We want to sell a rotary fourth axis for hobby and small-shop CNC routers: a motor-driven chuck that bolts to the table and turns the work under the cutter. Plan on 1,500 a year. Customers already own tailstocks with a centre height of 65 mm, so ours has to match within 0.1 mm, and it is held down with M8 T-bolts. It works in dry dust and chips of wood, plastic and aluminium.

It should hold round stock from 5 to 80 mm and square bar too, centring either with one hand key. Bars up to 19 mm must pass right through. Run-out close to the jaws should be 0.1 mm at most. Expect the cutter to push sideways with 200 N, 50 mm in front of the jaws. The unit has to hold 6 N m at the work, keep turning slowly against 4 N m, and move in steps of 0.4 degrees or finer. The customer's driver is for two-phase steppers, 24 V and 2 A, and its lead takes a four-way JST SM plug. Some people will fit a stronger motor of up to 1.8 N m later, and the drive should survive that.

These routers are small. With the key out and not counting the lead, keep it within 200 mm wide, 250 mm long and 145 mm above the table, even with the jaws open as far as they may be for gripping. One person lifts it on and off, so no more than 8.5 kg with everything that comes with it.

**Design reasoning**

**What the cut asks for**

The side force of 200 N acts 50 mm ahead of the jaws, so it bends everything behind it. The 6 N m equals that same force at the rim of 60 mm work. A later 1.8 N m motor sets the strength of the drive; the motor supplied sets its performance.

**Getting 6 N m without blocking the bar**

1. **Ratio 6 to 1.** A 57 mm frame stepper for 24 V and 2 A holds about 1.2 N m and steps 1.8°. Torque asks for at least 5 to 1, which leaves no margin, and the step for 4.5 to 1. Six gives 1.2 × 6 = 7.2 N m and 0.3°. A larger motor driving directly would still step 1.8°. A planetary gearbox in line would block the bar, and a worm would hold without current but has play at each reversal of the cut. I choose a toothed belt.

2. **A 3 mm pitch belt, 15 mm wide, on 17 and 102 teeth.** The large pulley has a pitch diameter of 102 × 3 / π = 97.4 mm. Its flanges are 104 mm across and pass 13 mm above the table. With 5 mm pitch, 15 and 90 teeth make a 143 mm pulley, which would hit the table. With a 1.8 N m motor the spindle sees 10.8 N m and the belt pulls 10.8 / 0.0487 = 222 N. Five teeth mesh with the small pulley, so each carries 44 N. I estimate their limit at 240 N together, still to be tested.

3. **Motor beside the headstock, shaft to the rear.** Above the spindle it would reach 65 + 78.5 + 28 = 172 mm, over the height limit. Behind the belt it would make the unit more than 255 mm long. Beside the block it adds no length. The price is that two of the three foot bolts on that side stand at the motor's edge, with 18.8 mm of height under it for a spanner.

**A stiff spindle with a 21 mm hole**

4. **30 mm journals in C45.** A 25 mm spindle with this bore has a 2 mm wall, less than the 3 mm depth of its keyway. At 30 mm a 5 × 5 key leaves 1.5 mm; the usual 8 × 7 key, sunk 4 mm, would leave 0.5 mm. At the 29.4 mm undercut by the front shoulder, bending is 200 N × 143 mm / 1,845 mm³ = 15.5 MPa. Tripled for the notch that is 47 MPa, and the lock nuts add 20 MPa of steady pull; C45 bears about 250 MPa in rotating bending.

5. **Two sealed 6006 bearings, centres 67 mm apart.** The front one carries 200 × (149.5 + 67) / 67 = 646 N from the cutter and about 86 N from the belt, against a 13.8 kN rating. At slow turning the static 8.3 kN governs, and the axial preload should stay under half of that. Rubber seals keep the dust out.

6. **One clamped stack.** The lock nuts press pulley, rear inner ring, spacer and front inner ring against the spindle's shoulder. The spacer is ground to suit, for 0.02 mm of preload, which removes end play. At 40 N m the nut pulls 40 / (0.2 × 0.03) = 6.7 kN. Friction at the pulley's nose then carries 6,700 × 0.15 × 0.017 = 17 N m, more than 10.8, so the key does not rattle when the drive reverses.

7. **Headstock in aluminium 6063-T6, block and feet in one.** Its 420 cm³ weigh 1.1 kg. In cast iron the unit would reach 9.5 kg. Three open slots a side take the T-bolts, and a relieved sole stands on two strips 30 mm wide.

**Holding round and square**

8. **Four jaws on one scroll.** Three jaws do not centre a square, independent jaws do not centre by themselves, and collets cover too little range each. The spiral has 6 mm pitch. Its lead angle is 2.8° at the innermost turn, under the 5.7° friction angle at a coefficient of 0.1, so the grip stays when the key is out.

9. **Travel of 17 mm, and a second set of jaws.** Up to 17 mm every jaw has at least two teeth in the spiral, and its end swings at 47 + 17 = 64 mm, 1 mm above the table. That covers 4 to 37 mm bar. Reverse jaws take over from 32 mm and reach past 90 mm. There is no outer stop, because the jaws must wind out for changing; the user must not run with them further out. Each jaw of both sets therefore carries a line on its sides that reaches the chuck's rim at 17 mm, and the manual, still to be written, must forbid turning the spindle with a line outside it.

10. **Key, pinion and scroll.** A 10-tooth pinion drives 34 teeth on the scroll's back, so 1 mm of jaw takes 204° of the key. From 15 N m at the key, the ideal force is 15 × 3.56 rad / 0.001 m = 53 kN. At an estimated 15 % efficiency that leaves about 2 kN a jaw.

11. **Chuck on a spigot.** A 72 mm spigot centres it and three M8 screws hold it. Journals, spigot and flange are ground in one holding. The jaws' gripping faces are ground last, in their own chuck, which removes the chuck's own errors but not the spindle's.

**How the pieces are made**

- Headstock: extruded, sawn, then machined on sole, ends and seats. One section serves the whole length.
- Motor plate, aluminium 6061-T6: milled from flat bar.
- Belt guard, aluminium 5052-H32: back and walls cut from 1.5 mm sheet, folded and welded. Once painted, its inside may be up to 0.5 mm larger than the motor plate but never smaller, so that it slides on.
- Spindle and chuck body, C45: turned, milled and ground.
- Large pulley, aluminium 6061-T6: turned and hobbed, with lips rolled over two flared steel flanges. The hob needs room at both ends.
- Scroll, pinions and jaws, 16MnCr5: machined, case-hardened and ground, because they slide under load.
- Cover: turned from cast bar. Retaining screws and key: turned. Bearing spacer: bored from tube, ends ground. Badge: cut from sheet.
- Bought: motor, belt, small pulley, bearings, lock nuts, parallel key, other screws, nuts, washers, plug, warning plate.

**Order of assembly**

1. Lay the greased scroll in the chuck body.
2. Fit pinions, retaining screws, cover and badge. Wind in the jaws with the key, 1 to 4. Grind both sets of jaws, loaded on a ring.
3. Press the front bearing onto the spindle and bolt on the chuck.
4. Warm the headstock to 60 °C. Slide the spindle in from the front, then spacer and rear bearing from the back.
5. Lay in the key and screw on the motor plate. Slide on the pulley with its flanges, tighten the first nut to 40 N m and jam it with the second.
6. Fit the small pulley to the motor and bolt the motor on loosely. Hook the belt over the large pulley, slide it onto the open end of the small one, pull the motor outward and tighten. Slide the guard over the motor plate's edge and fix it with three screws.
7. Fit the plug and stick the warning plate on the headstock; test run-out and indexing.

**Check against the brief**

- Centre height 65 ± 0.1 mm: nominal met; to be measured on each headstock.
- M8 T-bolts: met, 10 mm slots.
- Round 5 to 80 mm, and square: met with the two sets.
- 19 mm bar: met, the smallest bore is 21 mm.
- Run-out 0.1 mm: to be tested.
- 200 N side force: met in spindle and bearings; the jaws' hold on the work is to be tested.
- Holding 6 N m: met at the spindle, 7.2 N m, but missed on bars under 10 mm, which slip first with 2 kN a jaw and 0.15 friction. Both figures are estimates, so the 10 mm is still to be tested. Question to the buyer: is 3 N m enough on 5 mm bar, where the cutter's 200 N makes only 0.5 N m? At 80 mm diameter 7.2 N m is 180 N at the rim, less than the cutter's 200 N. Holding that too takes a motor of 200 × 0.04 / 6 = 1.33 N m; the buyer must say whether it is wanted.
- Turning against 4 N m: to be tested; I expect about 70 % of holding torque, 5 N m, at low speed.
- Step 0.4°: met, 0.3°.
- 1.8 N m motor: to be tested, because the belt has little in hand.
- Driver and plug: met, a two-phase motor for 24 V and 2 A with a four-way JST SM.
- Dust and chips: to be tested; the bearings are sealed and the belt has its guard, but the jaw slots are open.
- Size: met, 183 × 221 × 129 mm with jaws 17 mm out.
- Mass 8.5 kg: met, 7.6 kg.
- 1,500 a year: not shown; the bench time for grinding 12,000 jaws has to be worked out.

Trade-offs, some of them still open:

- Near stall, the belt pulls 148 N on the supplied motor's shaft, about twice the usual load for full bearing life; a 1.8 N m motor would see 222 N. Unless the motor's maker confirms enough life, the motor needs a longer shaft with a second bearing beyond the pulley, because this one ends 2 mm behind it.
- Without current little holds the spindle. Question to the buyer: must a brake hold the work if power fails?
- The brief promises no enclosure round the router, so a fixed guard encloses belt and pulleys, open only at a 23 mm hole where the bar passes. The motor plate closes its front. At 70 mm high all along, the plate would leave 17 mm of the large pulley's rim bare, so it widens there to an octagon. Guard and wider plate cost 3 mm of length and 0.25 kg, and the guard must come off to tighten the belt.
- The chuck has to stay open to the cutter. There only a warning plate on the headstock tells people to keep their hands away until router and motor are switched off. That is not enough to release it: a hood for the chuck or an enclosure for the router has to be settled with the buyer.
- The chuck's screw heads have only 3 mm between them and the block, so to change the chuck each screw must first be turned to the top, where it passes over the block.
- Grinding the jaws' steps is bench work.

**Thin bar waits for the buyer**

The question about thin bar also holds up the release, because the brief's 6 N m is missed there. On 5 mm bar it would take 6 / (4 × 0.15 × 0.0025) = 4,000 N a jaw, twice my estimate. If the buyer insists, a way to grip that hard has to be worked out; the model that follows has none.

design.py (build123d, millimetres) builds the pieces and their assembly, and ends with product, the parts list, where each made piece names the folder of its shop programs. Its other words: bodies: what moves as one, the first standing still; joins: how the copies of a body hold; joints: a tree, each at 0 in the pose drawn; loose: taken away before the rest moves; stops: copies that meet at the end of a range; couples: gears, screws, belts and cables; order: each copy with the way it comes from, and how far; show: about six seconds of the product at work; stands: false if it is held, hung or bolted down; mounted: what a wall, door or bench holds; comes_out: pulls right out; beside: lies by the product; in_place: wound, tied or threaded where it sits; yearly: how many are made in a year; spec: the ratings, loads, sizes and flows of such a product; harnesses: wires and cables with their ends, holds and runs, cut to length; tolerances: datums, sizes and fits that matter, by piece. Part 1 of 2:

FILE: design.py
"""Rotary fourth axis for a CNC router: a four-jaw scroll chuck on a hollow spindle, turned 6 to 1 by a stepper and a toothed belt."""

from functools import cache
from math import asin, atan, cos, degrees, pi, radians, sin, sqrt, tan

from build123d import *


PLAY = 0.05  # running fits; it comes off the shaft
EDGE = 0.5  # chamfer on ends and mouths
THREADS = {3: 0.5, 5: 0.8, 6: 1, 8: 1.25}  # ISO coarse pitches
CLEAR = {3: 3.4, 5: 5.5, 8: 9}  # ISO 273 clearance holes

# Headstock
CENTRE = 65
BLOCK_W, BLOCK_H, BLOCK_L = 70, 98, 80
FOOT_W, FOOT_H = 110, 18
RELIEF_W, RELIEF_H = 50, 2
SLOT_W, SLOT_X, SLOT_YS = 10, 42, (15, 40, 65)  # for M8 table bolts
BEARING_ID, BEARING_OD, BEARING_W, BEARING_EDGE = 30, 55, 13, 1  # 6006-2RS
BEARING_RING, BEARING_SEAL, SEAL_SUNK = 37.5, 47.5, 0.4  # the seals lie between these diameters
BEARING_SEAT, BLOCK_BORE = 54.995, 48  # K6, a light press fit that lets go at 60 C, and the shoulders
PLATE_SCREWS = [(x, z) for x in (-27, 27) for z in (-26, 26)]  # M5, from the axis
PLATE_TAP = 14

# Motor plate
PLATE_END, PLATE_R, PLATE_H, PLATE_T = 114, 56, 70, 8  # from the axis: the motor's end, and the octagon in front of the large pulley
PLATE_BORE = 50  # traps the rear bearing
PLATE_SINK_D, PLATE_SINK = 10, 3  # the screws' heads lie below the pulley
MOTOR_X = 78.5
SLACKEN, TAKE_UP = 1.5, 6  # the motor's travel toward the spindle, and all of it
SLOTS_X = MOTOR_X - SLACKEN + TAKE_UP / 2
WASHER_T, WASHER_SLOT, WASHER_SUNK = 1, 10.5, 2  # the bolts' heads lie below the belt
PILOT_SLOT = 38.3  # NEMA 23 mount, drawn out into a slot to tighten the belt

# Belt guard, slid over the motor plate's edge; z = 0 on the plate's front
GUARD_T, GUARD_START, GUARD_END = 1.5, 1, 48  # it ends behind the spindle
GUARD_BORE, GUARD_TAP = 23, 7  # for the bar, and three M3 in the plate's edge

WARNING = (60, 30, 0.5)  # the plate on top of the headstock

# Spindle; z = 0 at the shoulder that bears on the front bearing
SPINDLE_BORE, LEAD_IN = 21, 1.5
NECK_D, NECK_L, NECK_FILLET = 36, 11, 2
FLANGE_T = 8
SPIGOT_D, SPIGOT_H, BOLT_CIRCLE = 72, 3, 84  # plain chuck 100 with three M8
BOLT_ANGLES, CHUCK_POSE = (75, 195, 315), 67.5
FLANGE_HOLES = [a + CHUCK_POSE for a in BOLT_ANGLES]  # from the keyway
SPIGOT_FIT, JOURNAL_D, REAR_JOURNAL_D = SPIGOT_D - 0.02, BEARING_ID + 0.006, BEARING_ID - 0.01  # g6, k5, and g5 on which bearing and pulley slide
WAIST_D, WAIST, UNDERCUT_W = 29.4, (-62, -18), 2  # between the journals, and at the shoulder
JOURNAL_END, THREAD_START, SPINDLE_END = 104, 107, 125
NUT_PITCH, THREAD_RELIEF_D = 1.5, 27.5  # M30 x 1.5
NUT_D, NUT_FACE_D, NUT_T, NUT_SLOT = 45, 38, 7, (2, 5)  # KM6
PARALLEL_KEY_B, PARALLEL_KEY_H, PARALLEL_KEY_L, PARALLEL_KEY_CHAMFER = 5, 5, 20, 0.3  # DIN 6885 A; the bore leaves no wall for a larger one
KEYWAY_Y, SHAFT_KEYWAY, HUB_KEYWAY = 92, BEARING_ID / 2 - 3, BEARING_ID / 2 + 2.3  # its middle, and the two floors
SPACER_D, SPACER_BORE = 35, 30.1
SPACER_L = BLOCK_L - 2 * BEARING_W  # ground to suit its block and bearings: 0.02 of preload with the nuts tight

# Belt drive: 3GT, 15 wide, 357 long; it bears 240 N on the five teeth that mesh with the small pulley
BELT_PITCH, BELT_W, BELT_TEETH, BELT_Y = 3, 15, 119, 99.5
BELT_BACK, BELT_LAND = 0.88, 0.38  # outside and inside the pitch line
BELT_FLANK = [(0.3, 1.1), (0.76, 0.66), (0.88, 0.13), (1.1, 0)]  # half width and height of a tooth, from its tip to its root
BELT_TOOTH = [(-u, h) for u, h in reversed(BELT_FLANK)] + BELT_FLANK
LARGE_TEETH, SMALL_TEETH = 102, 17
LARGE_R, SMALL_R = (n * BELT_PITCH / (2 * pi) for n in (LARGE_TEETH, SMALL_TEETH))
GROOVE_R, GROOVE_DEPTH, GROOVE_FLARE, GROOVE_TIP_R = 0.87, 1.17, 10, 0.25  # 3GT groove
PULLEY_FACE = 17
RIM_D, RIM_BORE, RIM_T, RIM_FLARE_D, RIM_FLARE = 104, 88, 1, 99, 0.6  # the belt's flanges
RIM_SEAT, LIP_D, LIP_T = 87.8, 90, 0.8  # the lip as it is rolled over
PULLEY_SIDE = PULLEY_FACE / 2 + RIM_T
DISH_D, DISH_DEPTH = 84, 3
PULLEY_HUB_D, NOSE_D, NOSE_L, NOSE_Z = 46, 37, 1, BELT_Y - BLOCK_L  # the hub's nose bears on the rear inner ring
SMALL_D, SMALL_HUB_L = 20, 7  # the hub lies in the plate; the other end is open for the belt
SMALL_SCREW_Z = -PULLEY_FACE / 2 - SMALL_HUB_L / 2
BELT_LEAN = asin((LARGE_R - SMALL_R) / MOTOR_X)

# Stepper motor, NEMA 23
MOTOR_W, MOTOR_L, MOTOR_FRONT, MOTOR_REAR = 56.4, 56, 5, 14
MOTOR_HOLES, MOTOR_PILOT, MOTOR_PILOT_H = 47.14, 38.1, 1.6
MOTOR_NOTCH, MOTOR_EYE = 9.6, 11
SHAFT_D, SHAFT_L, SHAFT_FLAT, SHAFT_FLAT_L = 8, 30, 0.5, 25  # the long shaft, which reaches through the whole pulley
SMALL_SCREWS = ((0, SHAFT_D / 2 - SHAFT_FLAT), (90, SHAFT_D / 2))  # M4 x 5: angle, and radius of the tip
SHAFT_CENTRE = 2.5  # the centre hole in its rear end
TIE_SCREWS = (32.5, 51)
LEAD_Z, GROMMET_D, GROMMET_H = -48, 11, 3
PLUG_L, PLUG_AT, PLUG_WAY = 19, Vector(100, -18, 13), Vector(-0.45, -0.8, -0.38).normalized()

# Chuck body; z = 0 on its face, jaw 1 along x
CHUCK_D, CHUCK_L, CHUCK_BORE, CHUCK_EDGE = 100, 55, 22, 1
MOUTH_D = 33
RECESS_H, BOLT_TAP = 3.5, 15
GUIDE_W, RIB_GAP, UNDERCUT_SLOT_W = 15, 9, 15.5
RIB_TOP, RIB_BOTTOM, GUIDE_DEPTH = 6, 11.5, 19.5
CAVITY_D, CAVITY_FLOOR, HUB_D = 70.5, 16, 38
BADGE_D, BADGE_T, BADGE_R, BADGE_RECESS, BADGE_SUNK = 16, 0.8, 37, 16.4, 1.2
PINION_ANGLES = (45, 225)
PINION_DEPTH, PINION_D = 36, 24
PILOT_D = 6
RETAINER_R, RETAINER_OFFSET, RETAINER_HOLE, RETAINER_TAP = 42, 11, 33, 9
RETAINER_L, RETAINER_HEAD_L, RETAINER_PIN_D, RETAINER_SLOT = 31, 7, 4.7, (1, 2)  # M6
COVER_D, COVER_T, COVER_CIRCLE, COVER_TAP = 70, 3, 31, 8  # three M3
COLLAR_D, COLLAR_BORE, COLLAR_NOTCH, COVER_SINK = 46, 38.4, 9, 6.8
HUB_END = CHUCK_L - RECESS_H - COVER_T
DOT_D, DOT_PITCH, DOT_X = 1.6, 2.4, 43  # one to four dots pair each jaw with its slot

# Scroll and bevel gears, in the chuck's frame
SCROLL_D, SCROLL_BACK, END_PLAY = 69.6, 26.5, 0.2
SCROLL_FACE = -CAVITY_FLOOR - END_PLAY / 2
COLLAR_H, NOTCH_FLOOR = HUB_END - SCROLL_BACK - END_PLAY / 2, HUB_END - PINION_DEPTH - COLLAR_NOTCH / 2
SCROLL_PITCH, SPIRAL_W, SPIRAL_H = 6, 2.8, 3
SPIRAL_R, SPIRAL_START, SPIRAL_SWEEP = 19.5, 90, 855  # middle of the rib where it starts, and its degrees; it ends before the rim thins it much
MODULE, RING_TEETH, PINION_TEETH, ADDENDUM, BACKLASH = 2, 34, 10, 1.6, 0.32
PRESSURE_ANGLE, TOE, PINION_ROOT = 31.5, 24.5, 7.8
RING_ROOT, RING_FLANK, RING_FILLET = 20.5, 32.3, 0.5  # slope and half angle of a gap
HEEL = MODULE * RING_TEETH / 2
PITCH_CONE = atan(PINION_TEETH / RING_TEETH)
CONE_L = HEEL / cos(PITCH_CONE)
TIP_ANGLE = atan(ADDENDUM / CONE_L)
PINION_TOP, PILOT_END = 49, 12.5  # from the chuck's axis
PINION_NECK_D, PINION_NECK_W, PINION_GROOVE_D, PINION_GROOVE_W = 14, 2.5, 17, 5
SQUARE, SOCKET_SINK, SOCKET_DEPTH, SOCKET_DRILL, SOCKET_DRILL_DEPTH = 8, 13, 10, 8.3, 12

# Jaws; x from the chuck's axis when they are shut
BITE, JAW_END, STROKE = 2, 47, 15
BITE_D, HOLLOW = 12, 0.4  # the bites are ground to this bore in the chuck, out of a flat nose
GRIP_TRAVEL, WIND_OUT = 17, 23  # so far each jaw has two teeth in the spiral, and jaw 4 has one
JAW_W, JAW_NECK, JAW_BACK = GUIDE_W - PLAY, 8.5, 15.8
LINE_W, LINE_H = 0.8, 4
LINE_X = sqrt((CHUCK_D / 2) ** 2 - (JAW_W / 2) ** 2) - GRIP_TRAVEL  # the line reaches the chuck's rim at the end of safe travel
STEP_HEIGHTS = (6, 12.5, 19)
RISERS, REVERSE_RISERS = (32.5, 18.5), (16, 32)
BAND_W, BAND_DROP, TOP_EDGE, NOSE_EDGE = 4.5, 1, 0.8, 2
STEP_EDGE, STEP_EDGE_Y, RUN_OUT = 1, JAW_W / 2 + 0.3, 2.2  # side chamfers; they end short of the risers
SERRATION_W, SERRATION_DEPTH, SERRATION_PITCH, SERRATION_FOOT = 1, 0.7, 1.7, 0.2
JAW_TEETH, TOOTH_W, TOOTH_H = 6, 2.95, 3
TOOTH_OUTER_R, TOOTH_INNER_R = 19, 35  # the spiral's tightest and widest turns
TOOTH_SKEW = SCROLL_PITCH / (2 * pi)  # the spiral's centre of curvature lies so far aside
FIRST_TOOTH = SPIRAL_R - (2.5 + SPIRAL_START / 360) * SCROLL_PITCH

# Key; z = 0 at its tip
KEY_D, KEY_L, KEY_TIP_D, KEY_SQUARE_L, KEY_TAPER_L, KEY_EDGE = 16, 63, 10.5, 11, 9, 1.5
KEY_SQUARE = SQUARE - 0.15
BAR_D, BAR_HOLE, BAR_L, BAR_Z, BAR_EDGE, KNURL_L = 8, 7.97, 108, 53, 1, 16  # the knurl in the hole is drawn plain
KEY_POSE = 20
RING_PHASE = PINION_ANGLES[0] - KEY_POSE * PINION_TEETH / RING_TEETH

FLIP = Rot(180, 0, 0)


def polar(r, angle):
    return r * cos(radians(angle)), r * sin(radians(angle))


def turned(*outline):
    """A solid of revolution about z, from (radius, z) corners."""
    with BuildPart() as body:
        with BuildSketch(Plane.XZ):
            Polygon(*outline, align=None)
        revolve(axis=Axis.Z)
    return body.part


def tapped(d, depth):
    """A blind tapped hole: the thread, and the drill's three pitches more."""
    Hole(d / 2, depth)
    Hole(round(d - THREADS[d], 1) / 2, depth + 3 * THREADS[d])


def dots(number):
    """Their places along a row."""
    return [(k - (number - 1) / 2) * DOT_PITCH for k in range(number)]


def dot():
    """The point of a spot drill, sunk into the face that z leaves."""
    Cone(0, DOT_D / 2, DOT_D / 2, align=(Align.CENTER, Align.CENTER, Align.MAX), mode=Mode.SUBTRACT)


def headstock_section():
    right = [(RELIEF_W / 2, RELIEF_H), (RELIEF_W / 2, 0), (FOOT_W / 2, 0), (FOOT_W / 2, FOOT_H), (BLOCK_W / 2, FOOT_H), (BLOCK_W / 2, BLOCK_H)]
    return right + [(-x, z) for x, z in reversed(right)]


def make_headstock():
    with BuildPart() as block:
        with BuildSketch(Plane.XZ):
            Polygon(*headstock_section(), align=None)
        extrude(amount=-BLOCK_L)
        with BuildSketch():
            with Locations(*[(side * FOOT_W / 2, y) for side in (-1, 1) for y in SLOT_YS]):
                SlotCenterToCenter(FOOT_W - 2 * SLOT_X, SLOT_W)
        extrude(amount=FOOT_H, mode=Mode.SUBTRACT)
        front, rear = Plane((0, 0, CENTRE), (1, 0, 0), (0, -1, 0)), Plane((0, BLOCK_L, CENTRE), (1, 0, 0), (0, 1, 0))
        with Locations(front, rear):
            CounterBoreHole(BLOCK_BORE / 2, BEARING_SEAT / 2, BEARING_W)
        chamfer([e for e in block.edges().filter_by(GeomType.CIRCLE) if e.radius > BLOCK_BORE / 2 + 1 and e.arc_center.Y in (0, BLOCK_L)], EDGE)
        with Locations(rear), Locations(*PLATE_SCREWS):
            tapped(5, PLATE_TAP)
    return block.part


def plate_outline(out=0):
    """An octagon in front of the large pulley, drawn out to the motor's end."""
    r, h = PLATE_R + out, PLATE_H / 2 + out
    half = r * tan(pi / 8)
    upper = [(PLATE_END + out, h), (r + half - h, h), (half, r), (-half, r), (-r, half)]
    return upper + [(x, -y) for x, y in reversed(upper)]


def guard_screw_places(out=0):
    """At both ends and on top of the plate's edge; z points outward."""
    return [Rot(0, 0, a) * Pos(r + out, 0, PLATE_T / 2) * Rot(0, 90, 0) for a, r in ((0, PLATE_END), (180, PLATE_R), (270, PLATE_R))]


def make_motor_plate():
    with BuildPart() as plate:
        with BuildSketch():
            Polygon(*plate_outline(), align=None)
            Circle(PLATE_BORE / 2, mode=Mode.SUBTRACT)
            with Locations((SLOTS_X, 0)):
                SlotCenterToCenter(TAKE_UP, PILOT_SLOT, mode=Mode.SUBTRACT)
                with GridLocations(MOTOR_HOLES, MOTOR_HOLES, 2, 2):
                    SlotCenterToCenter(TAKE_UP, CLEAR[5], mode=Mode.SUBTRACT)
        extrude(amount=PLATE_T)
        with BuildSketch(Plane.XY.offset(PLATE_T)):
            with Locations((SLOTS_X, 0)), GridLocations(MOTOR_HOLES, MOTOR_HOLES, 2, 2):
                SlotCenterToCenter(TAKE_UP, WASHER_SLOT)
        extrude(amount=-WASHER_SUNK, mode=Mode.SUBTRACT)
        with Locations((0, 0, PLATE_T)), Locations(*PLATE_SCREWS):
            CounterBoreHole(CLEAR[5] / 2, PLATE_SINK_D / 2, PLATE_SINK)
        with Locations(*guard_screw_places()):
            tapped(3, GUARD_TAP)
    return plate.part


def make_belt_guard():
    with BuildPart() as guard:
        with BuildSketch(Plane.XY.offset(GUARD_START)):
            Polygon(*plate_outline(GUARD_T), align=None)
        extrude(amount=GUARD_END - GUARD_START)
        with BuildSketch(Plane.XY.offset(GUARD_START)):
            Polygon(*plate_outline(), align=None)
        extrude(amount=GUARD_END - GUARD_START - GUARD_T, mode=Mode.SUBTRACT)
        with Locations((0, 0, GUARD_END)):
            Hole(GUARD_BORE / 2, 2 * GUARD_T)
        with Locations(*guard_screw_places(GUARD_T)):
            Hole(CLEAR[3] / 2, 2 * GUARD_T)
    return guard.part


def spindle_outline():
    """From the tail to the spigot."""
    crest, relief, face = BEARING_ID / 2, THREAD_RELIEF_D / 2, NECK_L + FLANGE_T
    rear, waist, front = REAR_JOURNAL_D / 2, WAIST_D / 2, JOURNAL_D / 2
    return [
        (relief, -SPINDLE_END), (crest, crest - relief - SPINDLE_END), (crest, -THREAD_START), (relief, -THREAD_START),
        (relief, -JOURNAL_END), (rear - EDGE, -JOURNAL_END), (rear, EDGE - JOURNAL_END),
        (rear, WAIST[0] - 1), (waist, WAIST[0]), (waist, WAIST[1]), (front, WAIST[1] + 1),
        (front, -UNDERCUT_W), (waist, -UNDERCUT_W), (waist, 0), (NECK_D / 2, 0), (NECK_D / 2, NECK_L),
        (CHUCK_D / 2 - EDGE, NECK_L), (CHUCK_D / 2, NECK_L + EDGE), (CHUCK_D / 2, face), (SPIGOT_FIT / 2, face),
        (SPIGOT_FIT / 2, face + SPIGOT_H - EDGE), (SPIGOT_FIT / 2 - EDGE, face + SPIGOT_H)]


def make_spindle():
    bore, top = SPINDLE_BORE / 2, NECK_L + FLANGE_T + SPIGOT_H
    with BuildPart() as spindle:
        add(turned((bore, -SPINDLE_END), *spindle_outline(), (bore + LEAD_IN, top), (bore, top - LEAD_IN)))
        fillet(spindle.edges().filter_by_position(Axis.Z, NECK_L, NECK_L).filter_by(GeomType.CIRCLE).sort_by(SortBy.RADIUS)[0], NECK_FILLET)
        with Locations(*[polar(BOLT_CIRCLE / 2, a) for a in FLANGE_HOLES]):
            Hole(CLEAR[8] / 2)
        with BuildSketch(Plane.YZ.offset(SHAFT_KEYWAY)):
            with Locations((0, -KEYWAY_Y)):
                SlotOverall(PARALLEL_KEY_L, PARALLEL_KEY_B, rotation=90)
        extrude(amount=PARALLEL_KEY_H, mode=Mode.SUBTRACT)
    return spindle.part


def make_bearing_spacer():
    return make_ring(SPACER_BORE, SPACER_D, SPACER_L)


def pulley_grooves(teeth, pitch_r):
    """One pitch, with a round root, flaring flanks and rounded tips, repeated all round."""
    tips = pitch_r - BELT_LAND
    apex = tips - GROOVE_DEPTH + GROOVE_R - GROOVE_R / sin(radians(GROOVE_FLARE))
    with BuildSketch() as sector:
        Circle(tips)
        Polygon((0, 0), polar(2 * tips, -180 / teeth), polar(2 * tips, 180 / teeth), align=None, mode=Mode.INTERSECT)
        with Locations((apex, 0)):
            Polygon((0, 0), polar(tips + 1 - apex, -GROOVE_FLARE), polar(tips + 1 - apex, GROOVE_FLARE), align=None, mode=Mode.SUBTRACT)
        fillet(sector.vertices().sort_by(Axis.X)[-2:], GROOVE_TIP_R)
        fillet(sector.vertices().sort_by(Axis.X)[1], GROOVE_R)
    pitch = sector.edges().sort_by(SortBy.LENGTH)[:-2]
    return Face(Wire([edge.rotate(Axis.Z, 180 + 360 * k / teeth) for k in range(teeth) for edge in pitch]))


def make_large_pulley(lip_d=LIP_D, lip_t=LIP_T):
    bore, hub, seat, floor = BEARING_ID / 2, PULLEY_HUB_D / 2, RIM_SEAT / 2, PULLEY_SIDE - DISH_DEPTH
    lip = list(dict.fromkeys([(DISH_D / 2, PULLEY_SIDE), (DISH_D / 2, PULLEY_SIDE + lip_t), (lip_d / 2, PULLEY_SIDE + lip_t), (lip_d / 2, PULLEY_SIDE), (seat, PULLEY_SIDE)]))
    with BuildPart() as pulley:
        with BuildSketch():
            add(pulley_grooves(LARGE_TEETH, LARGE_R))
            Circle(seat, mode=Mode.SUBTRACT)
        extrude(amount=PULLEY_FACE / 2, both=True)
        add(turned(
            (bore, NOSE_Z - EDGE), (bore + EDGE, NOSE_Z), (NOSE_D / 2, NOSE_Z), (NOSE_D / 2, NOSE_Z - NOSE_L), (hub, NOSE_Z - NOSE_L), (hub, floor),
            (DISH_D / 2 - DISH_DEPTH, floor), *lip, *[(r, -z) for r, z in reversed(lip)], (bore + EDGE, -PULLEY_SIDE), (bore, EDGE - PULLEY_SIDE)))
        Box(HUB_KEYWAY, PARALLEL_KEY_B, 2 * NOSE_Z, align=(Align.MIN, Align.CENTER, Align.CENTER), mode=Mode.SUBTRACT)
    return pulley.part


def flange_side():
    """The side toward the belt, from the bore outward."""
    return [(RIM_BORE / 2, 0), (RIM_FLARE_D / 2, 0), (RIM_D / 2, RIM_FLARE)]


def make_pulley_flange():
    return turned(*flange_side(), *[(r, z + RIM_T) for r, z in reversed(flange_side())])


def pinion_place(angle, r=0):
    """On a pinion's axis, r from the chuck's: z points outward, x to the chuck's back."""
    return Rot(0, 0, angle) * Pos(r, 0, -PINION_DEPTH) * Rot(0, 90, 0)


def retainer_places():
    """Each on the side of its pinion that has no chuck bolt."""
    return [Vector(RETAINER_R, side * RETAINER_OFFSET, -CHUCK_L).rotate(Axis.Z, a) for a, side in zip(PINION_ANGLES, (-1, 1))]


def make_chuck_body():
    r = CHUCK_D / 2
    with BuildPart() as body:
        add(turned(
            (MOUTH_D / 2, 0), (r - CHUCK_EDGE, 0), (r, -CHUCK_EDGE), (r, -CHUCK_L), (SPIGOT_D / 2, -CHUCK_L), (SPIGOT_D / 2, RECESS_H - CHUCK_L),
            (CAVITY_D / 2, RECESS_H - CHUCK_L), (CAVITY_D / 2, -CAVITY_FLOOR), ((HUB_D - PLAY) / 2, -CAVITY_FLOOR), ((HUB_D - PLAY) / 2, EDGE - HUB_END),
            ((HUB_D - PLAY) / 2 - EDGE, -HUB_END), (CHUCK_BORE / 2, -HUB_END), (CHUCK_BORE / 2, -GUIDE_DEPTH), (MOUTH_D / 2, -GUIDE_DEPTH)))
        with BuildSketch(Plane.XZ, Plane.YZ):
            for width, top, bottom in ((GUIDE_W, 0, RIB_TOP), (RIB_GAP, RIB_TOP, RIB_BOTTOM), (UNDERCUT_SLOT_W, RIB_BOTTOM, GUIDE_DEPTH)):
                with Locations((0, -(top + bottom) / 2)):
                    Rectangle(width, bottom - top)
        extrude(amount=r, both=True, mode=Mode.SUBTRACT)
        with Locations(*[(*polar(DOT_X + x, 90 * k), -GUIDE_DEPTH) for k in range(4) for x in dots(k + 1)]):
            dot()
        with Locations(*[pinion_place(a, r) for a in PINION_ANGLES]):
            CounterBoreHole(PILOT_D / 2, PINION_D / 2, r - TOE, r - CHUCK_BORE / 4)
        with Locations(polar(BADGE_R, PINION_ANGLES[0])):
            Hole(BADGE_RECESS / 2, BADGE_SUNK)
        with Locations(*[Pos(*polar(BOLT_CIRCLE / 2, a), -CHUCK_L) * FLIP for a in BOLT_ANGLES]):
            tapped(8, BOLT_TAP)
        with Locations(*[Pos(*polar(COVER_CIRCLE / 2, a), -HUB_END) * FLIP for a in BOLT_ANGLES]):
            tapped(3, COVER_TAP)
        with Locations(*[Pos(p) * FLIP for p in retainer_places()]):
            CounterBoreHole(5 / 2, 6 / 2, RETAINER_TAP, RETAINER_HOLE)
    return body.part


def spiral(angle, offset=0):
    """A point of the scroll's rib, offset outward from its middle."""
    return polar(SPIRAL_R + offset + SCROLL_PITCH * angle / 360, SPIRAL_START + angle)


def ring_tip(r):
    return r * tan(PITCH_CONE - TIP_ANGLE) - PINION_DEPTH


def make_scroll():
    r, floor = SCROLL_D / 2, SCROLL_FACE - SPIRAL_H
    with BuildPart() as gap:
        with BuildSketch(Plane((0, 0, -PINION_DEPTH), (0, 1, 0), (cos(radians(RING_ROOT)), 0, sin(radians(RING_ROOT)))).offset(TOE - 2)) as vee:
            Polygon((0, 0), polar(7, 270 - RING_FLANK), polar(7, 270 + RING_FLANK), align=None)
            fillet(vee.vertices().sort_by(Axis.Y)[-1], RING_FILLET)
        extrude(amount=r - TOE + 6)
    with BuildPart() as scroll:
        add(turned((HUB_D / 2, floor), (r, floor), (r, ring_tip(r)), (TOE, ring_tip(TOE)), (TOE, -SCROLL_BACK), (HUB_D / 2, -SCROLL_BACK)))
        with PolarLocations(0, RING_TEETH, RING_PHASE):
            add(gap.part, mode=Mode.SUBTRACT)
        with BuildSketch(Plane.XY.offset(floor)):
            with BuildLine():
                for angle in range(0, SPIRAL_SWEEP, 45):
                    for side in (-SPIRAL_W / 2, SPIRAL_W / 2):
                        ThreePointArc(*[spiral(angle + a, side) for a in (0, 22.5, 45)])
                for angle in (0, SPIRAL_SWEEP):
                    Line(spiral(angle, -SPIRAL_W / 2), spiral(angle, SPIRAL_W / 2))
            make_face()
            Circle(r, mode=Mode.INTERSECT)
            Circle(HUB_D / 2, mode=Mode.SUBTRACT)
        extrude(amount=SPIRAL_H, dir=(0, 0, 1))
    return scroll.part


def pinion_gap():
    """A gap at the heel, from tip to tip; its flanks are involutes of the back cone."""
    pitch_r, alpha = MODULE * PINION_TEETH / 2 / cos(PITCH_CONE), radians(PRESSURE_ANGLE)
    flank = []
    for roll in (0.25, 0.4, 0.55, 0.7, 0.85, 1):
        r = pitch_r * cos(alpha) * sqrt(1 + roll**2)
        half = (pi * MODULE + BACKLASH) / (4 * pitch_r) - (tan(alpha) - alpha) + roll - atan(roll)
        flank.append(polar(HEEL * tan(PITCH_CONE + atan((r - pitch_r) / CONE_L)), degrees(half / cos(PITCH_CONE))))
    other = [(x, -y) for x, y in flank]
    with BuildLine() as gap:
        Spline(*reversed(flank))
        ThreePointArc(flank[0], (PINION_ROOT, 0), other[0])
        Spline(*other)
    return gap.wire()


def pinion_outline():
    """From the pilot to the head."""
    r, pilot, slope = (PINION_D - PLAY) / 2, (PILOT_D - PLAY) / 2, tan(PITCH_CONE + TIP_ANGLE)
    inner, outer = RETAINER_R - PINION_GROOVE_W / 2, RETAINER_R + PINION_GROOVE_W / 2
    return [
        (pilot - EDGE, PILOT_END), (pilot, PILOT_END + EDGE), (pilot, TOE), (TOE * slope, TOE), (HEEL * slope, HEEL), (PINION_NECK_D / 2, HEEL),
        (PINION_NECK_D / 2, HEEL + PINION_NECK_W), (r, HEEL + PINION_NECK_W), (r, inner), (PINION_GROOVE_D / 2, inner), (PINION_GROOVE_D / 2, outer),
        (r, outer), (r, PINION_TOP - CHUCK_EDGE), (r - CHUCK_EDGE, PINION_TOP)]


def make_pinion():
    flanks = pinion_gap()
    with BuildPart() as gap:
        for z in (TOE - 1, HEEL + 1):
            with BuildSketch(Plane.XY.offset(z)):
                with BuildLine():
                    add(flanks)
                    Polyline(flanks @ 0, (PINION_D, 0), flanks @ 1)
                make_face()
                scale(by=z / HEEL, about=(0, 0, 0))
        loft(ruled=True)
    with BuildPart() as pinion:
        add(turned((0, PILOT_END), *pinion_outline(), (0, PINION_TOP)))
        with PolarLocations(0, PINION_TEETH, 180 / PINION_TEETH):
            add(gap.part, mode=Mode.SUBTRACT)
        with Locations((0, 0, PINION_TOP)):
            CounterSinkHole(SOCKET_DRILL / 2, SOCKET_SINK / 2, SOCKET_DRILL_DEPTH, 118)
            Box(SQUARE, SQUARE, 2 * SOCKET_DEPTH, mode=Mode.SUBTRACT)
    return pinion.part


def make_retaining_screw():
    pin, head = RETAINER_PIN_D / 2, 6 / 2
    with BuildPart() as screw:
        add(turned((0, 0), (pin, 0), (head, pin - head), (head, -RETAINER_HEAD_L), (pin, pin - head - RETAINER_HEAD_L), (pin, EDGE - RETAINER_L), (pin - EDGE, -RETAINER_L), (0, -RETAINER_L)))
        Box(2 * head, RETAINER_SLOT[0], 2 * RETAINER_SLOT[1], mode=Mode.SUBTRACT)
    return screw.part


def make_cover():
    with BuildPart() as cover:
        add(turned((CHUCK_BORE / 2, -COVER_T), (COVER_D / 2, -COVER_T), (COVER_D / 2, 0), (COLLAR_D / 2, 0), (COLLAR_D / 2, COLLAR_H), (COLLAR_BORE / 2, COLLAR_H), (COLLAR_BORE / 2, 0), (CHUCK_BORE / 2, 0)))
        with Locations(Pos(0, 0, NOTCH_FLOOR) * Rot(0, 0, PINION_ANGLES[0])):
            Box(COVER_D, COLLAR_NOTCH, COLLAR_H, align=(Align.CENTER, Align.CENTER, Align.MIN), mode=Mode.SUBTRACT)
        with Locations(*[Pos(*polar(COVER_CIRCLE / 2, a), -COVER_T) * FLIP for a in BOLT_ANGLES]):
            CounterSinkHole(CLEAR[3] / 2, COVER_SINK / 2, COVER_T, 90)
    return cover.part


def jaw_plan():
    """From the nose outward and back: each bevel meets that of the next jaw."""
    side = [(BITE - HOLLOW, BITE - HOLLOW), (JAW_W / 2, JAW_W / 2), (JAW_END, JAW_W / 2)]
    return [(x, -y) for x, y in side] + side[::-1]


def jaw_steps(reverse):
    """The steps' outline from the lowest up, as (x, z), and the x of the axis that they are turned about."""
    way, edge = (1, BITE) if reverse else (-1, JAW_END)
    outline = [(edge - way, -JAW_BACK), (edge - way, STEP_HEIGHTS[0] - BAND_DROP * (1 + 1 / BAND_W))]
    for riser, z, top in zip(REVERSE_RISERS if reverse else RISERS, STEP_HEIGHTS, STEP_HEIGHTS[1:]):
        outline += [(edge + way * BAND_W, z), (riser, z)]
        for k in range(1 if reverse else 3):
            low, root = z + SERRATION_FOOT + k * SERRATION_PITCH, riser + way * SERRATION_DEPTH
            outline += [(riser, low), (root, low), (root, low + SERRATION_W), (riser, low + SERRATION_W)]
        outline.append((riser, top - BAND_DROP * (top < STEP_HEIGHTS[-1])))
        edge = riser
    return outline, -STROKE if reverse else 0


def step_edges(reverse):
    """The chamfer at the side of each lower step: from x, to x, at z."""
    edge, way, centre = (BITE, -1, -STROKE) if reverse else (JAW_END, 1, 0)
    return [(edge + way * RUN_OUT, centre + sqrt((riser - centre + way * RUN_OUT) ** 2 - STEP_EDGE_Y**2), z) for riser, z in zip(REVERSE_RISERS if reverse else RISERS, STEP_HEIGHTS)]


@cache
def jaw_blank(reverse):
    outline, centre = jaw_steps(reverse)
    far = JAW_END + BAND_W if reverse else centre
    with BuildPart() as jaw:
        with BuildSketch(Plane.XY.offset(-JAW_BACK)):
            Polygon(*jaw_plan(), align=None)
            Circle(JAW_END, mode=Mode.INTERSECT)
        extrude(amount=JAW_BACK + STEP_HEIGHTS[-1])
        with Locations((centre, 0, 0)):
            add(turned(*[(x - centre, z) for x, z in dict.fromkeys([*outline, (far, STEP_HEIGHTS[-1]), (far, -JAW_BACK)])]), rotation=(0, 0, 180), mode=Mode.INTERSECT)
        chamfer(jaw.faces().sort_by(Axis.Z)[-1].edges(), TOP_EDGE)
        for start, end, z in step_edges(reverse):
            with BuildSketch(Plane.XY.offset(z)):
                with Locations(*[((start + end) / 2, side * STEP_EDGE_Y) for side in (-1, 1)]):
                    SlotCenterToCenter(abs(end - start), 2 * (STEP_EDGE + STEP_EDGE_Y) - JAW_W)
            extrude(amount=-STEP_EDGE - 0.1, taper=45, mode=Mode.SUBTRACT)
        if not reverse:
            with Locations(Pos(BITE, 0, STEP_HEIGHTS[-1]) * Rot(0, 45, 0)):
                Box(NOSE_EDGE * sqrt(2), JAW_W, 2 * NOSE_EDGE * sqrt(2), mode=Mode.SUBTRACT)
        with Locations(*[(0, side * (JAW_NECK + JAW_W) / 2, -(RIB_TOP + RIB_BOTTOM) / 2) for side in (-1, 1)]):
            Box(2 * JAW_END, JAW_W, RIB_BOTTOM - RIB_TOP + PLAY, mode=Mode.SUBTRACT)
        with Locations(*[Pos(LINE_X, side * JAW_W / 2, 0) * Rot(0, 0, 45) for side in (-1, 1)]):
            Box(LINE_W / sqrt(2), LINE_W / sqrt(2), LINE_H, align=(Align.CENTER, Align.CENTER, Align.MIN), mode=Mode.SUBTRACT)
    return jaw.part


def first_tooth(number):
    """Each jaw's teeth stand a quarter pitch further out than those of the one before."""
    return FIRST_TOOTH + (number - 1) * SCROLL_PITCH / 4


def make_jaw(number, reverse=False):
    with BuildSketch() as tooth:
        with Locations((TOOTH_W / 2 - TOOTH_OUTER_R, TOOTH_SKEW)):
            Circle(TOOTH_OUTER_R)
        with Locations((-TOOTH_W / 2 - TOOTH_INNER_R, TOOTH_SKEW)):
            Circle(TOOTH_INNER_R, mode=Mode.SUBTRACT)
        Rectangle(2 * SCROLL_PITCH, JAW_W + 1, mode=Mode.INTERSECT)
    with BuildPart() as jaw:
        add(jaw_blank(reverse))
        with BuildSketch(Plane.XY.offset(-JAW_BACK)):
            with Locations(*[(first_tooth(number) + k * SCROLL_PITCH, 0) for k in range(JAW_TEETH)]):
                add(tooth.sketch)
            Polygon(*jaw_plan(), align=None, mode=Mode.INTERSECT)
        extrude(amount=-TOOTH_H)
        with Locations((BITE - BITE_D / 2, 0, 0)):
            Hole(BITE_D / 2)
        with Locations(*[Pos(DOT_X, y, -JAW_BACK) * FLIP for y in dots(number)]):
            dot()
    return jaw.part


def make_badge():
    with BuildPart() as badge:
        with BuildSketch():
            Circle(BADGE_D / 2)
        extrude(amount=BADGE_T)
    return badge.part


def key_outline():
    tip, r = KEY_TIP_D / 2, KEY_D / 2
    return [(tip - EDGE, 0), (tip, EDGE), (tip, KEY_SQUARE_L), (r, KEY_SQUARE_L + KEY_TAPER_L), (r, KEY_L - KEY_EDGE), (r - KEY_EDGE, KEY_L)]


def make_key_shank():
    with BuildPart() as shank:
        add(turned((0, 0), *key_outline(), (0, KEY_L)))
        with BuildSketch():
            Circle(KEY_D / 2)
            Rectangle(KEY_SQUARE, KEY_SQUARE, mode=Mode.SUBTRACT)
        extrude(amount=KEY_SQUARE_L, mode=Mode.SUBTRACT)
        with Locations(Pos(0, 0, BAR_Z) * Rot(90, 0, 0)):
            Hole(BAR_HOLE / 2)
    return shank.part


def make_key_bar():
    with BuildPart() as bar:
        Cylinder(BAR_D / 2, BAR_L)
        chamfer(bar.edges().filter_by(GeomType.CIRCLE), BAR_EDGE)
    return bar.part


# Bought parts

def motor_section(width):
    with BuildSketch() as section:
        Rectangle(width, width)
        with GridLocations(MOTOR_W, MOTOR_W, 2, 2):
            RectangleRounded(2 * MOTOR_NOTCH, 2 * MOTOR_NOTCH, 4.8, mode=Mode.SUBTRACT)
        fillet([v for v in section.vertices() if max(abs(v.X), abs(v.Y)) > MOTOR_W / 2 - 1], 2)
        Circle(SHAFT_D / 2 + 0.1, mode=Mode.SUBTRACT)
    return section.sketch


def make_motor_caps():
    with BuildPart() as caps:
        with BuildSketch():
            RectangleRounded(MOTOR_W, MOTOR_W, 4)
            with GridLocations(MOTOR_HOLES, MOTOR_HOLES, 2, 2):
                Circle(5.1 / 2, mode=Mode.SUBTRACT)
        extrude(amount=-MOTOR_FRONT)
        Cylinder(MOTOR_PILOT / 2, 2 * MOTOR_PILOT_H)
        Hole(SHAFT_D / 2 + 0.1)
        extrude(Pos(0, 0, -MOTOR_L) * motor_section(MOTOR_W), MOTOR_REAR, dir=(0, 0, 1))
        chamfer(caps.faces().sort_by(Axis.Z)[0].outer_wire().edges(), EDGE)
        with Locations(Pos(0, 0, -MOTOR_L) * FLIP):
            Hole(MOTOR_EYE / 2, 3)
            with GridLocations(*TIE_SCREWS, 2, 2):
                Hole(3.6 / 2, 4)
    return caps.part


def make_motor_stator():
    with BuildPart() as stator:
        extrude(Pos(0, 0, -MOTOR_FRONT) * motor_section(MOTOR_W - 0.4), MOTOR_L - MOTOR_FRONT - MOTOR_REAR, dir=(0, 0, -1))
    return stator.part


def make_motor_tie_screws():
    with BuildPart() as screws:
        with Locations((0, 0, 2.1 - MOTOR_L)), GridLocations(*TIE_SCREWS, 2, 2):
            Cylinder(3.6 / 2, 3.8)
            with Locations((0, 0, -1.9)):
                Cylinder(1, 2, mode=Mode.SUBTRACT)
    return screws.part


def make_motor_shaft():
    r, rear = SHAFT_D / 2, 0.5 - MOTOR_L
    with BuildPart() as shaft:
        add(turned((0, rear + SHAFT_CENTRE / 2), (SHAFT_CENTRE / 2, rear), (r - EDGE, rear), (r, rear + EDGE), (r, SHAFT_L - EDGE), (r - EDGE, SHAFT_L), (0, SHAFT_L)))
        with Locations((r, 0, SHAFT_L)):
            Box(2 * SHAFT_FLAT, SHAFT_D, 2 * SHAFT_FLAT_L, mode=Mode.SUBTRACT)
    return shaft.part


def make_motor_grommet():
    with BuildPart() as grommet:
        with BuildSketch(Plane.YZ.offset(MOTOR_W / 2)):
            with Locations((0, LEAD_Z)):
                Circle(GROMMET_D / 2)
        extrude(amount=GROMMET_H)
        fillet(grommet.edges().sort_by(Axis.X)[-1], 2)
    return grommet.part


def make_small_pulley():
    with BuildPart() as pulley:
        extrude(pulley_grooves(SMALL_TEETH, SMALL_R), PULLEY_FACE / 2, both=True)
        with BuildSketch(Plane.XY.offset(-PULLEY_FACE / 2)):
            Circle(SMALL_D / 2)
        extrude(amount=-SMALL_HUB_L)
        Hole(SHAFT_D / 2)
        with Locations(*[Rot(0, 0, a) * Pos(SMALL_D / 2, 0, SMALL_SCREW_Z) * Rot(0, 90, 0) for a, _ in SMALL_SCREWS]):
            Hole(4 / 2, SMALL_D / 2 - 2)
    return pulley.part


def belt_point(s, out):
    """s along the pitch line from the far side of the large pulley, out from that line."""
    wrap, run, half = LARGE_R * (pi / 2 + BELT_LEAN), MOTOR_X * cos(BELT_LEAN), BELT_TEETH * BELT_PITCH / 2
    side, s = (1, s) if 0 <= s <= half else (-1, -s % (2 * half))
    if s < wrap:
        x, y = polar(LARGE_R + out, 180 - degrees(s / LARGE_R))
    elif s < wrap + run:
        x, y = polar(LARGE_R + out, 90 - degrees(BELT_LEAN))
        x, y = x + (s - wrap) * cos(BELT_LEAN), y - (s - wrap) * sin(BELT_LEAN)
    else:
        x, y = polar(SMALL_R + out, degrees((half - s) / SMALL_R))
        x += MOTOR_X
    return x, side * y


def make_belt():
    x1, y1 = polar(LARGE_R + BELT_BACK, 90 - degrees(BELT_LEAN))
    x2, y2 = polar(SMALL_R + BELT_BACK, 90 - degrees(BELT_LEAN))
    x2 += MOTOR_X
    with BuildPart() as belt:
        with BuildSketch():
            with BuildLine():
                ThreePointArc((x1, y1), (-LARGE_R - BELT_BACK, 0), (x1, -y1))
                Line((x1, -y1), (x2, -y2))
                ThreePointArc((x2, -y2), (MOTOR_X + SMALL_R + BELT_BACK, 0), (x2, y2))
                Line((x2, y2), (x1, y1))
            make_face()
            Polygon(*[belt_point(k * BELT_PITCH + u, -BELT_LAND - depth) for k in range(BELT_TEETH) for u, depth in BELT_TOOTH][::-1], align=None, mode=Mode.SUBTRACT)
        extrude(amount=BELT_W / 2, both=True)
    return belt.part


def make_plug():
    """JST SM, four pins; the wires enter at z = 0."""
    up = (Align.CENTER, Align.CENTER, Align.MIN)
    with BuildPart() as plug:
        Box(11.5, 6, 1, align=up)
        Box(10.5, 5, PLUG_L, align=up)
        with Locations((0, 0, PLUG_L - 8)):
            Box(13.5, 5.5, 8, align=up)
            with Locations((-5, -4, 0), (5, -4, 0)):
                Box(3.5, 3.5, 9, align=up)
            with Locations((0, -3.2, 3)):
                Box(3, 1.2, 2, align=up)
            with Locations((0, 0, 1)):
                Box(11.5, 3.8, 7, align=up, mode=Mode.SUBTRACT)
                with GridLocations(2.5, 0, 4, 1):
                    Box(1, 0.6, 6, align=up)
    return plug.part


def make_warning_plate():
    with BuildPart() as plate:
        Box(*WARNING, align=(Align.CENTER, Align.CENTER, Align.MIN))
    return plate.part


def make_ring(bore, outside, width):
    with BuildPart() as ring:
        with BuildSketch():
            Circle(outside / 2)
            Circle(bore / 2, mode=Mode.SUBTRACT)
        extrude(amount=width)
    return ring.part


def make_outer_ring():
    """With its two seals."""
    outer, seal, lip = BEARING_OD / 2, BEARING_SEAL / 2, BEARING_RING / 2 + PLAY
    side = [(outer, BEARING_EDGE), (outer - BEARING_EDGE, 0), (seal, 0), (seal, SEAL_SUNK), (lip, SEAL_SUNK), (lip, 2), (seal, 2)]
    return turned(*side, *[(r, BEARING_W - z) for r, z in reversed(side)])


def make_inner_ring():
    """With balls and cage, behind the seals."""
    bore, ring, cage = BEARING_ID / 2, BEARING_RING / 2, BEARING_SEAL / 2 - PLAY
    side = [(bore, BEARING_EDGE), (bore + BEARING_EDGE, 0), (ring, 0), (ring, 2.2), (cage, 2.2)]
    return turned(*side, *[(r, BEARING_W - z) for r, z in reversed(side)])


def make_parallel_key_key():
    with BuildPart() as key:
        with BuildSketch():
            SlotOverall(PARALLEL_KEY_L, PARALLEL_KEY_B)
        extrude(amount=PARALLEL_KEY_H)
        chamfer(key.faces().sort_by(Axis.Z)[0].edges() + key.faces().sort_by(Axis.Z)[-1].edges(), PARALLEL_KEY_CHAMFER)
    return key.part


def make_lock_nut():
    with BuildPart() as nut:
        add(turned((BEARING_ID / 2, 0), (NUT_FACE_D / 2, 0), (NUT_D / 2, NUT_SLOT[0]), (NUT_D / 2, NUT_T), (BEARING_ID / 2, NUT_T)))
        with PolarLocations(NUT_D / 2, 4):
            Box(2 * NUT_SLOT[0], NUT_SLOT[1], 2 * NUT_T, mode=Mode.SUBTRACT)
    return nut.part


def make_button_screw():
    """ISO 7380 M5 x 16."""
    with BuildPart() as screw:
        with BuildSketch(Plane.XZ):
            with BuildLine():
                Polyline((2.2, 2.75), (0, 2.75), (0, -16), (1.9, -16), (2.5, -15.4), (2.5, 0), (4.75, 0), (4.75, 0.4))
                RadiusArc((4.75, 0.4), (2.2, 2.75), -5)
            make_face()
        revolve(axis=Axis.Z)
        with BuildSketch(Plane.XY.offset(2.75)):
            RegularPolygon(3 / 2, 6, major_radius=False)
        extrude(amount=-2, mode=Mode.SUBTRACT)
    return screw.part


def make_screw(d, length, key, head=None, sunk=False):
    """ISO 4762 with a head, ISO 10642 if sunk, ISO 4026 without."""
    r, tip = d / 2, 0.12 * d
    top = d if head and not sunk else 0
    crown = [(r, r - head / 2), (head / 2, 0)] if sunk else [(r, 0), (head / 2, 0), (head / 2, 0.9 * d), (head / 2 - 0.1 * d, d)] if head else [(r, 0)]
    with BuildPart() as screw:
        add(turned((0, -length), (r - tip, -length), (r, tip - length), *crown, (0, top)))
        with BuildSketch(Plane.XY.offset(top)):
            RegularPolygon(key / 2, 6, major_radius=False)
        extrude(amount=-0.5 * d, mode=Mode.SUBTRACT)
    return screw.part


def make_hexagon(height, bore=0):
    """Of an M5 nut (ISO 4032) or bolt."""
    with BuildPart() as hexagon:
        with BuildSketch():
            RegularPolygon(8 / 2, 6, major_radius=False)
        extrude(amount=height)
        add(turned((bore / 2, 0), (3.9, 0), (4.7, 0.5), (4.7, height - 0.5), (3.9, height), (bore / 2, height)), mode=Mode.INTERSECT)
    return hexagon.part


def make_hexagon_bolt():
    """ISO 4017 M5 x 20: a spanner reaches it from the side, under the belt."""
    with BuildPart() as bolt:
        add(make_hexagon(3.5))
        add(turned((0, 0), (0, -20), (1.9, -20), (2.5, -19.4), (2.5, 0)))
    return bolt.part


def forward(y, x=0):
    """On an axis at centre height; z points toward the work."""
    return Pos(x, y, CENTRE) * Rot(90, 0, 0)


def backward(y, x=0):
    return Pos(x, y, CENTRE) * Rot(-90, 0, 0)

CHUCK = forward(-NECK_L - FLANGE_T - CHUCK_L) * Rot(0, 0, CHUCK_POSE)
PINIONS = [CHUCK * pinion_place(a) * Rot(0, 0, KEY_POSE) for a in PINION_ANGLES]
KEY = PINIONS[0] * Pos(0, 0, PINION_TOP - SOCKET_DEPTH)
JAWS = [CHUCK * Rot(0, 0, 90 * k) for k in range(4)]
SPARES = [Pos(50 * (k % 2), 185 + 45 * (k // 2), JAW_W / 2) * Rot(90, 0, 0) for k in range(4)]
MOTOR = backward(BLOCK_L, MOTOR_X)
MOTOR_SCREWS = [MOTOR * p for p in PolarLocations(MOTOR_HOLES / sqrt(2), 4, 45).locations]
GUARD_SCREWS = [backward(BLOCK_L) * p for p in guard_screw_places(GUARD_T)]

if __name__ == "__main__":
    inner_ring, outer_ring, lock_nut = make_inner_ring(), make_outer_ring(), make_lock_nut()
    pinion, retaining_screw, pulley_flange, nut = make_pinion(), make_retaining_screw(), make_pulley_flange(), make_hexagon(4.7, 5)
    m8, m5, m3 = make_screw(8, 20, 6, 13), make_button_screw(), make_screw(3, 10, 2, 6.72, sunk=True)
    m4_set, bolt, washer = make_screw(4, 5, 2), make_hexagon_bolt(), make_ring(5.3, 10, WASHER_T)
    guard_screw = make_screw(3, 8, 2.5, 5.5)
    assembly = Compound(children=[
        Location() * make_headstock(),  # Headstock-1
        *[backward(y) * outer_ring for y in (0, BLOCK_L - BEARING_W)],  # Bearing outer ring
        *[backward(y) * inner_ring for y in (0, BLOCK_L - BEARING_W)],  # Bearing inner ring
        forward(0) * make_spindle(),  # Spindle-1
        backward(BEARING_W) * make_bearing_spacer(),  # Bearing spacer-1
        backward(BLOCK_L) * make_motor_plate(),  # Motor plate-1
        *[backward(BLOCK_L + PLATE_T - PLATE_SINK) * Pos(p) * m5 for p in PLATE_SCREWS],  # Plate screw
        forward(KEYWAY_Y, SHAFT_KEYWAY) * Rot(0, 90, 0) * make_parallel_key_key(),  # Parallel key-1
        forward(BELT_Y) * make_large_pulley(),  # Large pulley-1
        *[p * pulley_flange for p in (forward(BELT_Y - PULLEY_FACE / 2), backward(BELT_Y + PULLEY_FACE / 2))],  # Pulley flange
        *[backward(BELT_Y + PULLEY_SIDE + k * NUT_T) * lock_nut for k in range(2)],  # Lock nut
        MOTOR * make_motor_caps(),  # Motor caps-1
        MOTOR * make_motor_stator(),  # Motor stator-1
        MOTOR * make_motor_tie_screws(),  # Motor tie screws-1
        MOTOR * make_motor_grommet(),  # Motor grommet-1
        MOTOR * make_motor_shaft(),  # Motor shaft-1
        *[p * Pos(0, 0, PLATE_T - WASHER_SUNK) * washer for p in MOTOR_SCREWS],  # Motor washer
        *[p * Pos(0, 0, PLATE_T - WASHER_SUNK + WASHER_T) * bolt for p in MOTOR_SCREWS],  # Motor screw
        *[p * Pos(0, 0, -MOTOR_FRONT) * FLIP * nut for p in MOTOR_SCREWS],  # Motor nut
        backward(BELT_Y, MOTOR_X) * make_small_pulley(),  # Small pulley-1
        *[backward(BELT_Y, MOTOR_X) * Rot(0, 0, a) * Pos(r + 5, 0, SMALL_SCREW_Z) * Rot(0, 90, 0) * m4_set for a, r in SMALL_SCREWS],  # Pulley set screw
        forward(BELT_Y) * make_belt(),  # Belt-1
        backward(BLOCK_L) * make_belt_guard(),  # Belt guard-1
        *[p * guard_screw for p in GUARD_SCREWS],  # Guard screw
        Pos(0, BLOCK_L / 2, BLOCK_H) * make_warning_plate(),  # Warning plate-1
        Plane(PLUG_AT, PLUG_WAY.cross(Vector(0, 0, -1)), PLUG_WAY).location * make_plug(),  # Plug-1
        CHUCK * make_chuck_body(),  # Chuck body-1
        *[CHUCK * Pos(*polar(BOLT_CIRCLE / 2, a), -CHUCK_L - FLANGE_T) * FLIP * m8 for a in BOLT_ANGLES],  # Chuck bolt
        CHUCK * make_scroll(),  # Scroll-1
        *[p * pinion for p in PINIONS],  # Pinion
        *[CHUCK * Pos(p) * FLIP * Pos(0, 0, -EDGE) * retaining_screw for p in retainer_places()],  # Retaining screw
        CHUCK * Pos(0, 0, -HUB_END) * make_cover(),  # Cover-1
        *[CHUCK * Pos(*polar(COVER_CIRCLE / 2, a), -HUB_END - COVER_T) * FLIP * m3 for a in BOLT_ANGLES],  # Cover screw
        CHUCK * Pos(*polar(BADGE_R, PINION_ANGLES[0]), -BADGE_SUNK) * make_badge(),  # Badge-1
        JAWS[0] * make_jaw(1),  # Jaw 1-1
        JAWS[1] * make_jaw(2),  # Jaw 2-1
        JAWS[2] * make_jaw(3),  # Jaw 3-1
        JAWS[3] * make_jaw(4),  # Jaw 4-1
        SPARES[0] * make_jaw(1, reverse=True),  # Reverse jaw 1-1
        SPARES[1] * make_jaw(2, reverse=True),  # Reverse jaw 2-1
        SPARES[2] * make_jaw(3, reverse=True),  # Reverse jaw 3-1
        SPARES[3] * make_jaw(4, reverse=True),  # Reverse jaw 4-1
        KEY * make_key_shank(),  # Key shank-1
        KEY * Pos(0, 0, BAR_Z) * Rot(90, 0, 0) * make_key_bar(),  # Key bar-1
    ])

ALUMINIUM, CASE_STEEL = "aluminium 6061-T6", "case-hardening steel 16MnCr5"
STEPPER = "NEMA stepper motor 23, 56 x 56, D shaft 8 x 30, two phases, 24 V 2 A, 1.2 N m, with leads"
SMALL_PULLEY = "timing pulley 3GT, 17 teeth, 15 mm belt, bore 8, one flange"
BEARING = "deep groove ball bearing 6006 sealed, 30 x 55 x 13, 13.8 kN"


def made(name, material, finish, **more):
    return {name: {"folder": name.lower().replace(" ", "_"), "material": material, "finish": finish, **more}}


def thread(male, d, pitch, start, end):
    return {"male": male, "d": d, "pitch": pitch, "from": start, "to": end}


def copies(name, count):
    return [f"{name}-{k + 1}" for k in range(count)]


def way(place, axis=(0, 0, 1)):
    return (place * Pos(axis)).position - place.position


def put(names, side, travel):
    return {"put": names, "from": side, "travel": travel}


FRONT, REAR = (0, -1, 0), (0, 1, 0)
KEY_TURN = 360 / SCROLL_PITCH * RING_TEETH / PINION_TEETH  # degrees of the key for 1 mm of the jaws
LEAD_AT = (MOTOR * Pos(MOTOR_W / 2 + GROMMET_H, 0, LEAD_Z)).position
PHASES = (("A+", "red"), ("A-", "green"), ("B+", "yellow"), ("B-", "blue"))
MOTOR_UNIT = ["Motor caps-1", "Motor stator-1", "Motor tie screws-1", "Motor grommet-1", "Motor shaft-1"]

product = {
    "name": "CNC rotary fourth axis with a 100 mm four-jaw chuck",
    "yearly": 1500,
    "pieces": {
        **made("Headstock", "aluminium 6063-T6", "aluminium"),
        **made("Motor plate", ALUMINIUM, "aluminium"),
        **made("Belt guard", "aluminium 5052-H32", "black paint"),
        **made("Spindle", "steel C45", "ground steel", threads=[thread(True, BEARING_ID, NUT_PITCH, (0, 0, -THREAD_START), (0, 0, -SPINDLE_END))]),
        **made("Bearing spacer", "mild steel S235", "steel"),
        **made("Large pulley", ALUMINIUM, "aluminium", set=True),
        **made("Pulley flange", "steel DC01", "zinc steel"),
        **made("Chuck body", "steel C45", "ground steel", threads=[thread(False, 6, 1, p, p + (0, 0, RETAINER_TAP)) for p in retainer_places()]),
        **made("Scroll", CASE_STEEL, "steel"),
        **made("Pinion", CASE_STEEL, "ground steel"),
        **made("Retaining screw", "free-cutting steel 11SMnPb30", "blackened steel", threads=[thread(True, 6, 1, (0, 0, 0), (0, 0, -RETAINER_HEAD_L))]),
        **made("Cover", "cast iron", "cast iron"),
        **made("Badge", "aluminium 5052-H32", "#24207a paint"),
        **{k: v for kind in ("Jaw", "Reverse jaw") for n in (1, 2, 3, 4) for k, v in made(f"{kind} {n}", CASE_STEEL, "steel").items()},
        **made("Key shank", "steel C45", "blackened steel"),
        **made("Key bar", "steel C45", "blackened steel"),
        "Bearing outer ring": {"bought": BEARING, "material": "bearing steel 100Cr6", "finish": "ground steel", "grams": 62},
        "Bearing inner ring": {"bought": BEARING, "material": "bearing steel 100Cr6 ring and rolling elements, cage", "finish": "ground steel", "grams": 58},
        "Parallel key": {"bought": "parallel key DIN6885 A 5 x 5 x 20, steel C45", "material": "steel C45", "finish": "bright steel", "grams": 3.71},
        "Lock nut": {"bought": "slotted lock nut KM6, M30 x 1.5, DIN 981", "material": "steel", "finish": "blackened steel", "grams": 43,
                     "threads": [thread(False, BEARING_ID, NUT_PITCH, (0, 0, 0), (0, 0, NUT_T))]},
        "Motor caps": {"bought": STEPPER, "material": "die-cast aluminium", "finish": "black paint", "grams": 110},
        "Motor stator": {"bought": STEPPER, "material": "laminated steel", "finish": "#303032 paint", "grams": 560},
        "Motor tie screws": {"bought": STEPPER, "material": "steel", "finish": "zinc steel", "grams": 1.1},
        "Motor grommet": {"bought": STEPPER, "material": "rubber", "finish": "black rubber", "grams": 1},
        "Motor shaft": {"bought": STEPPER, "material": "stainless steel 303", "finish": "ground steel", "grams": 33},
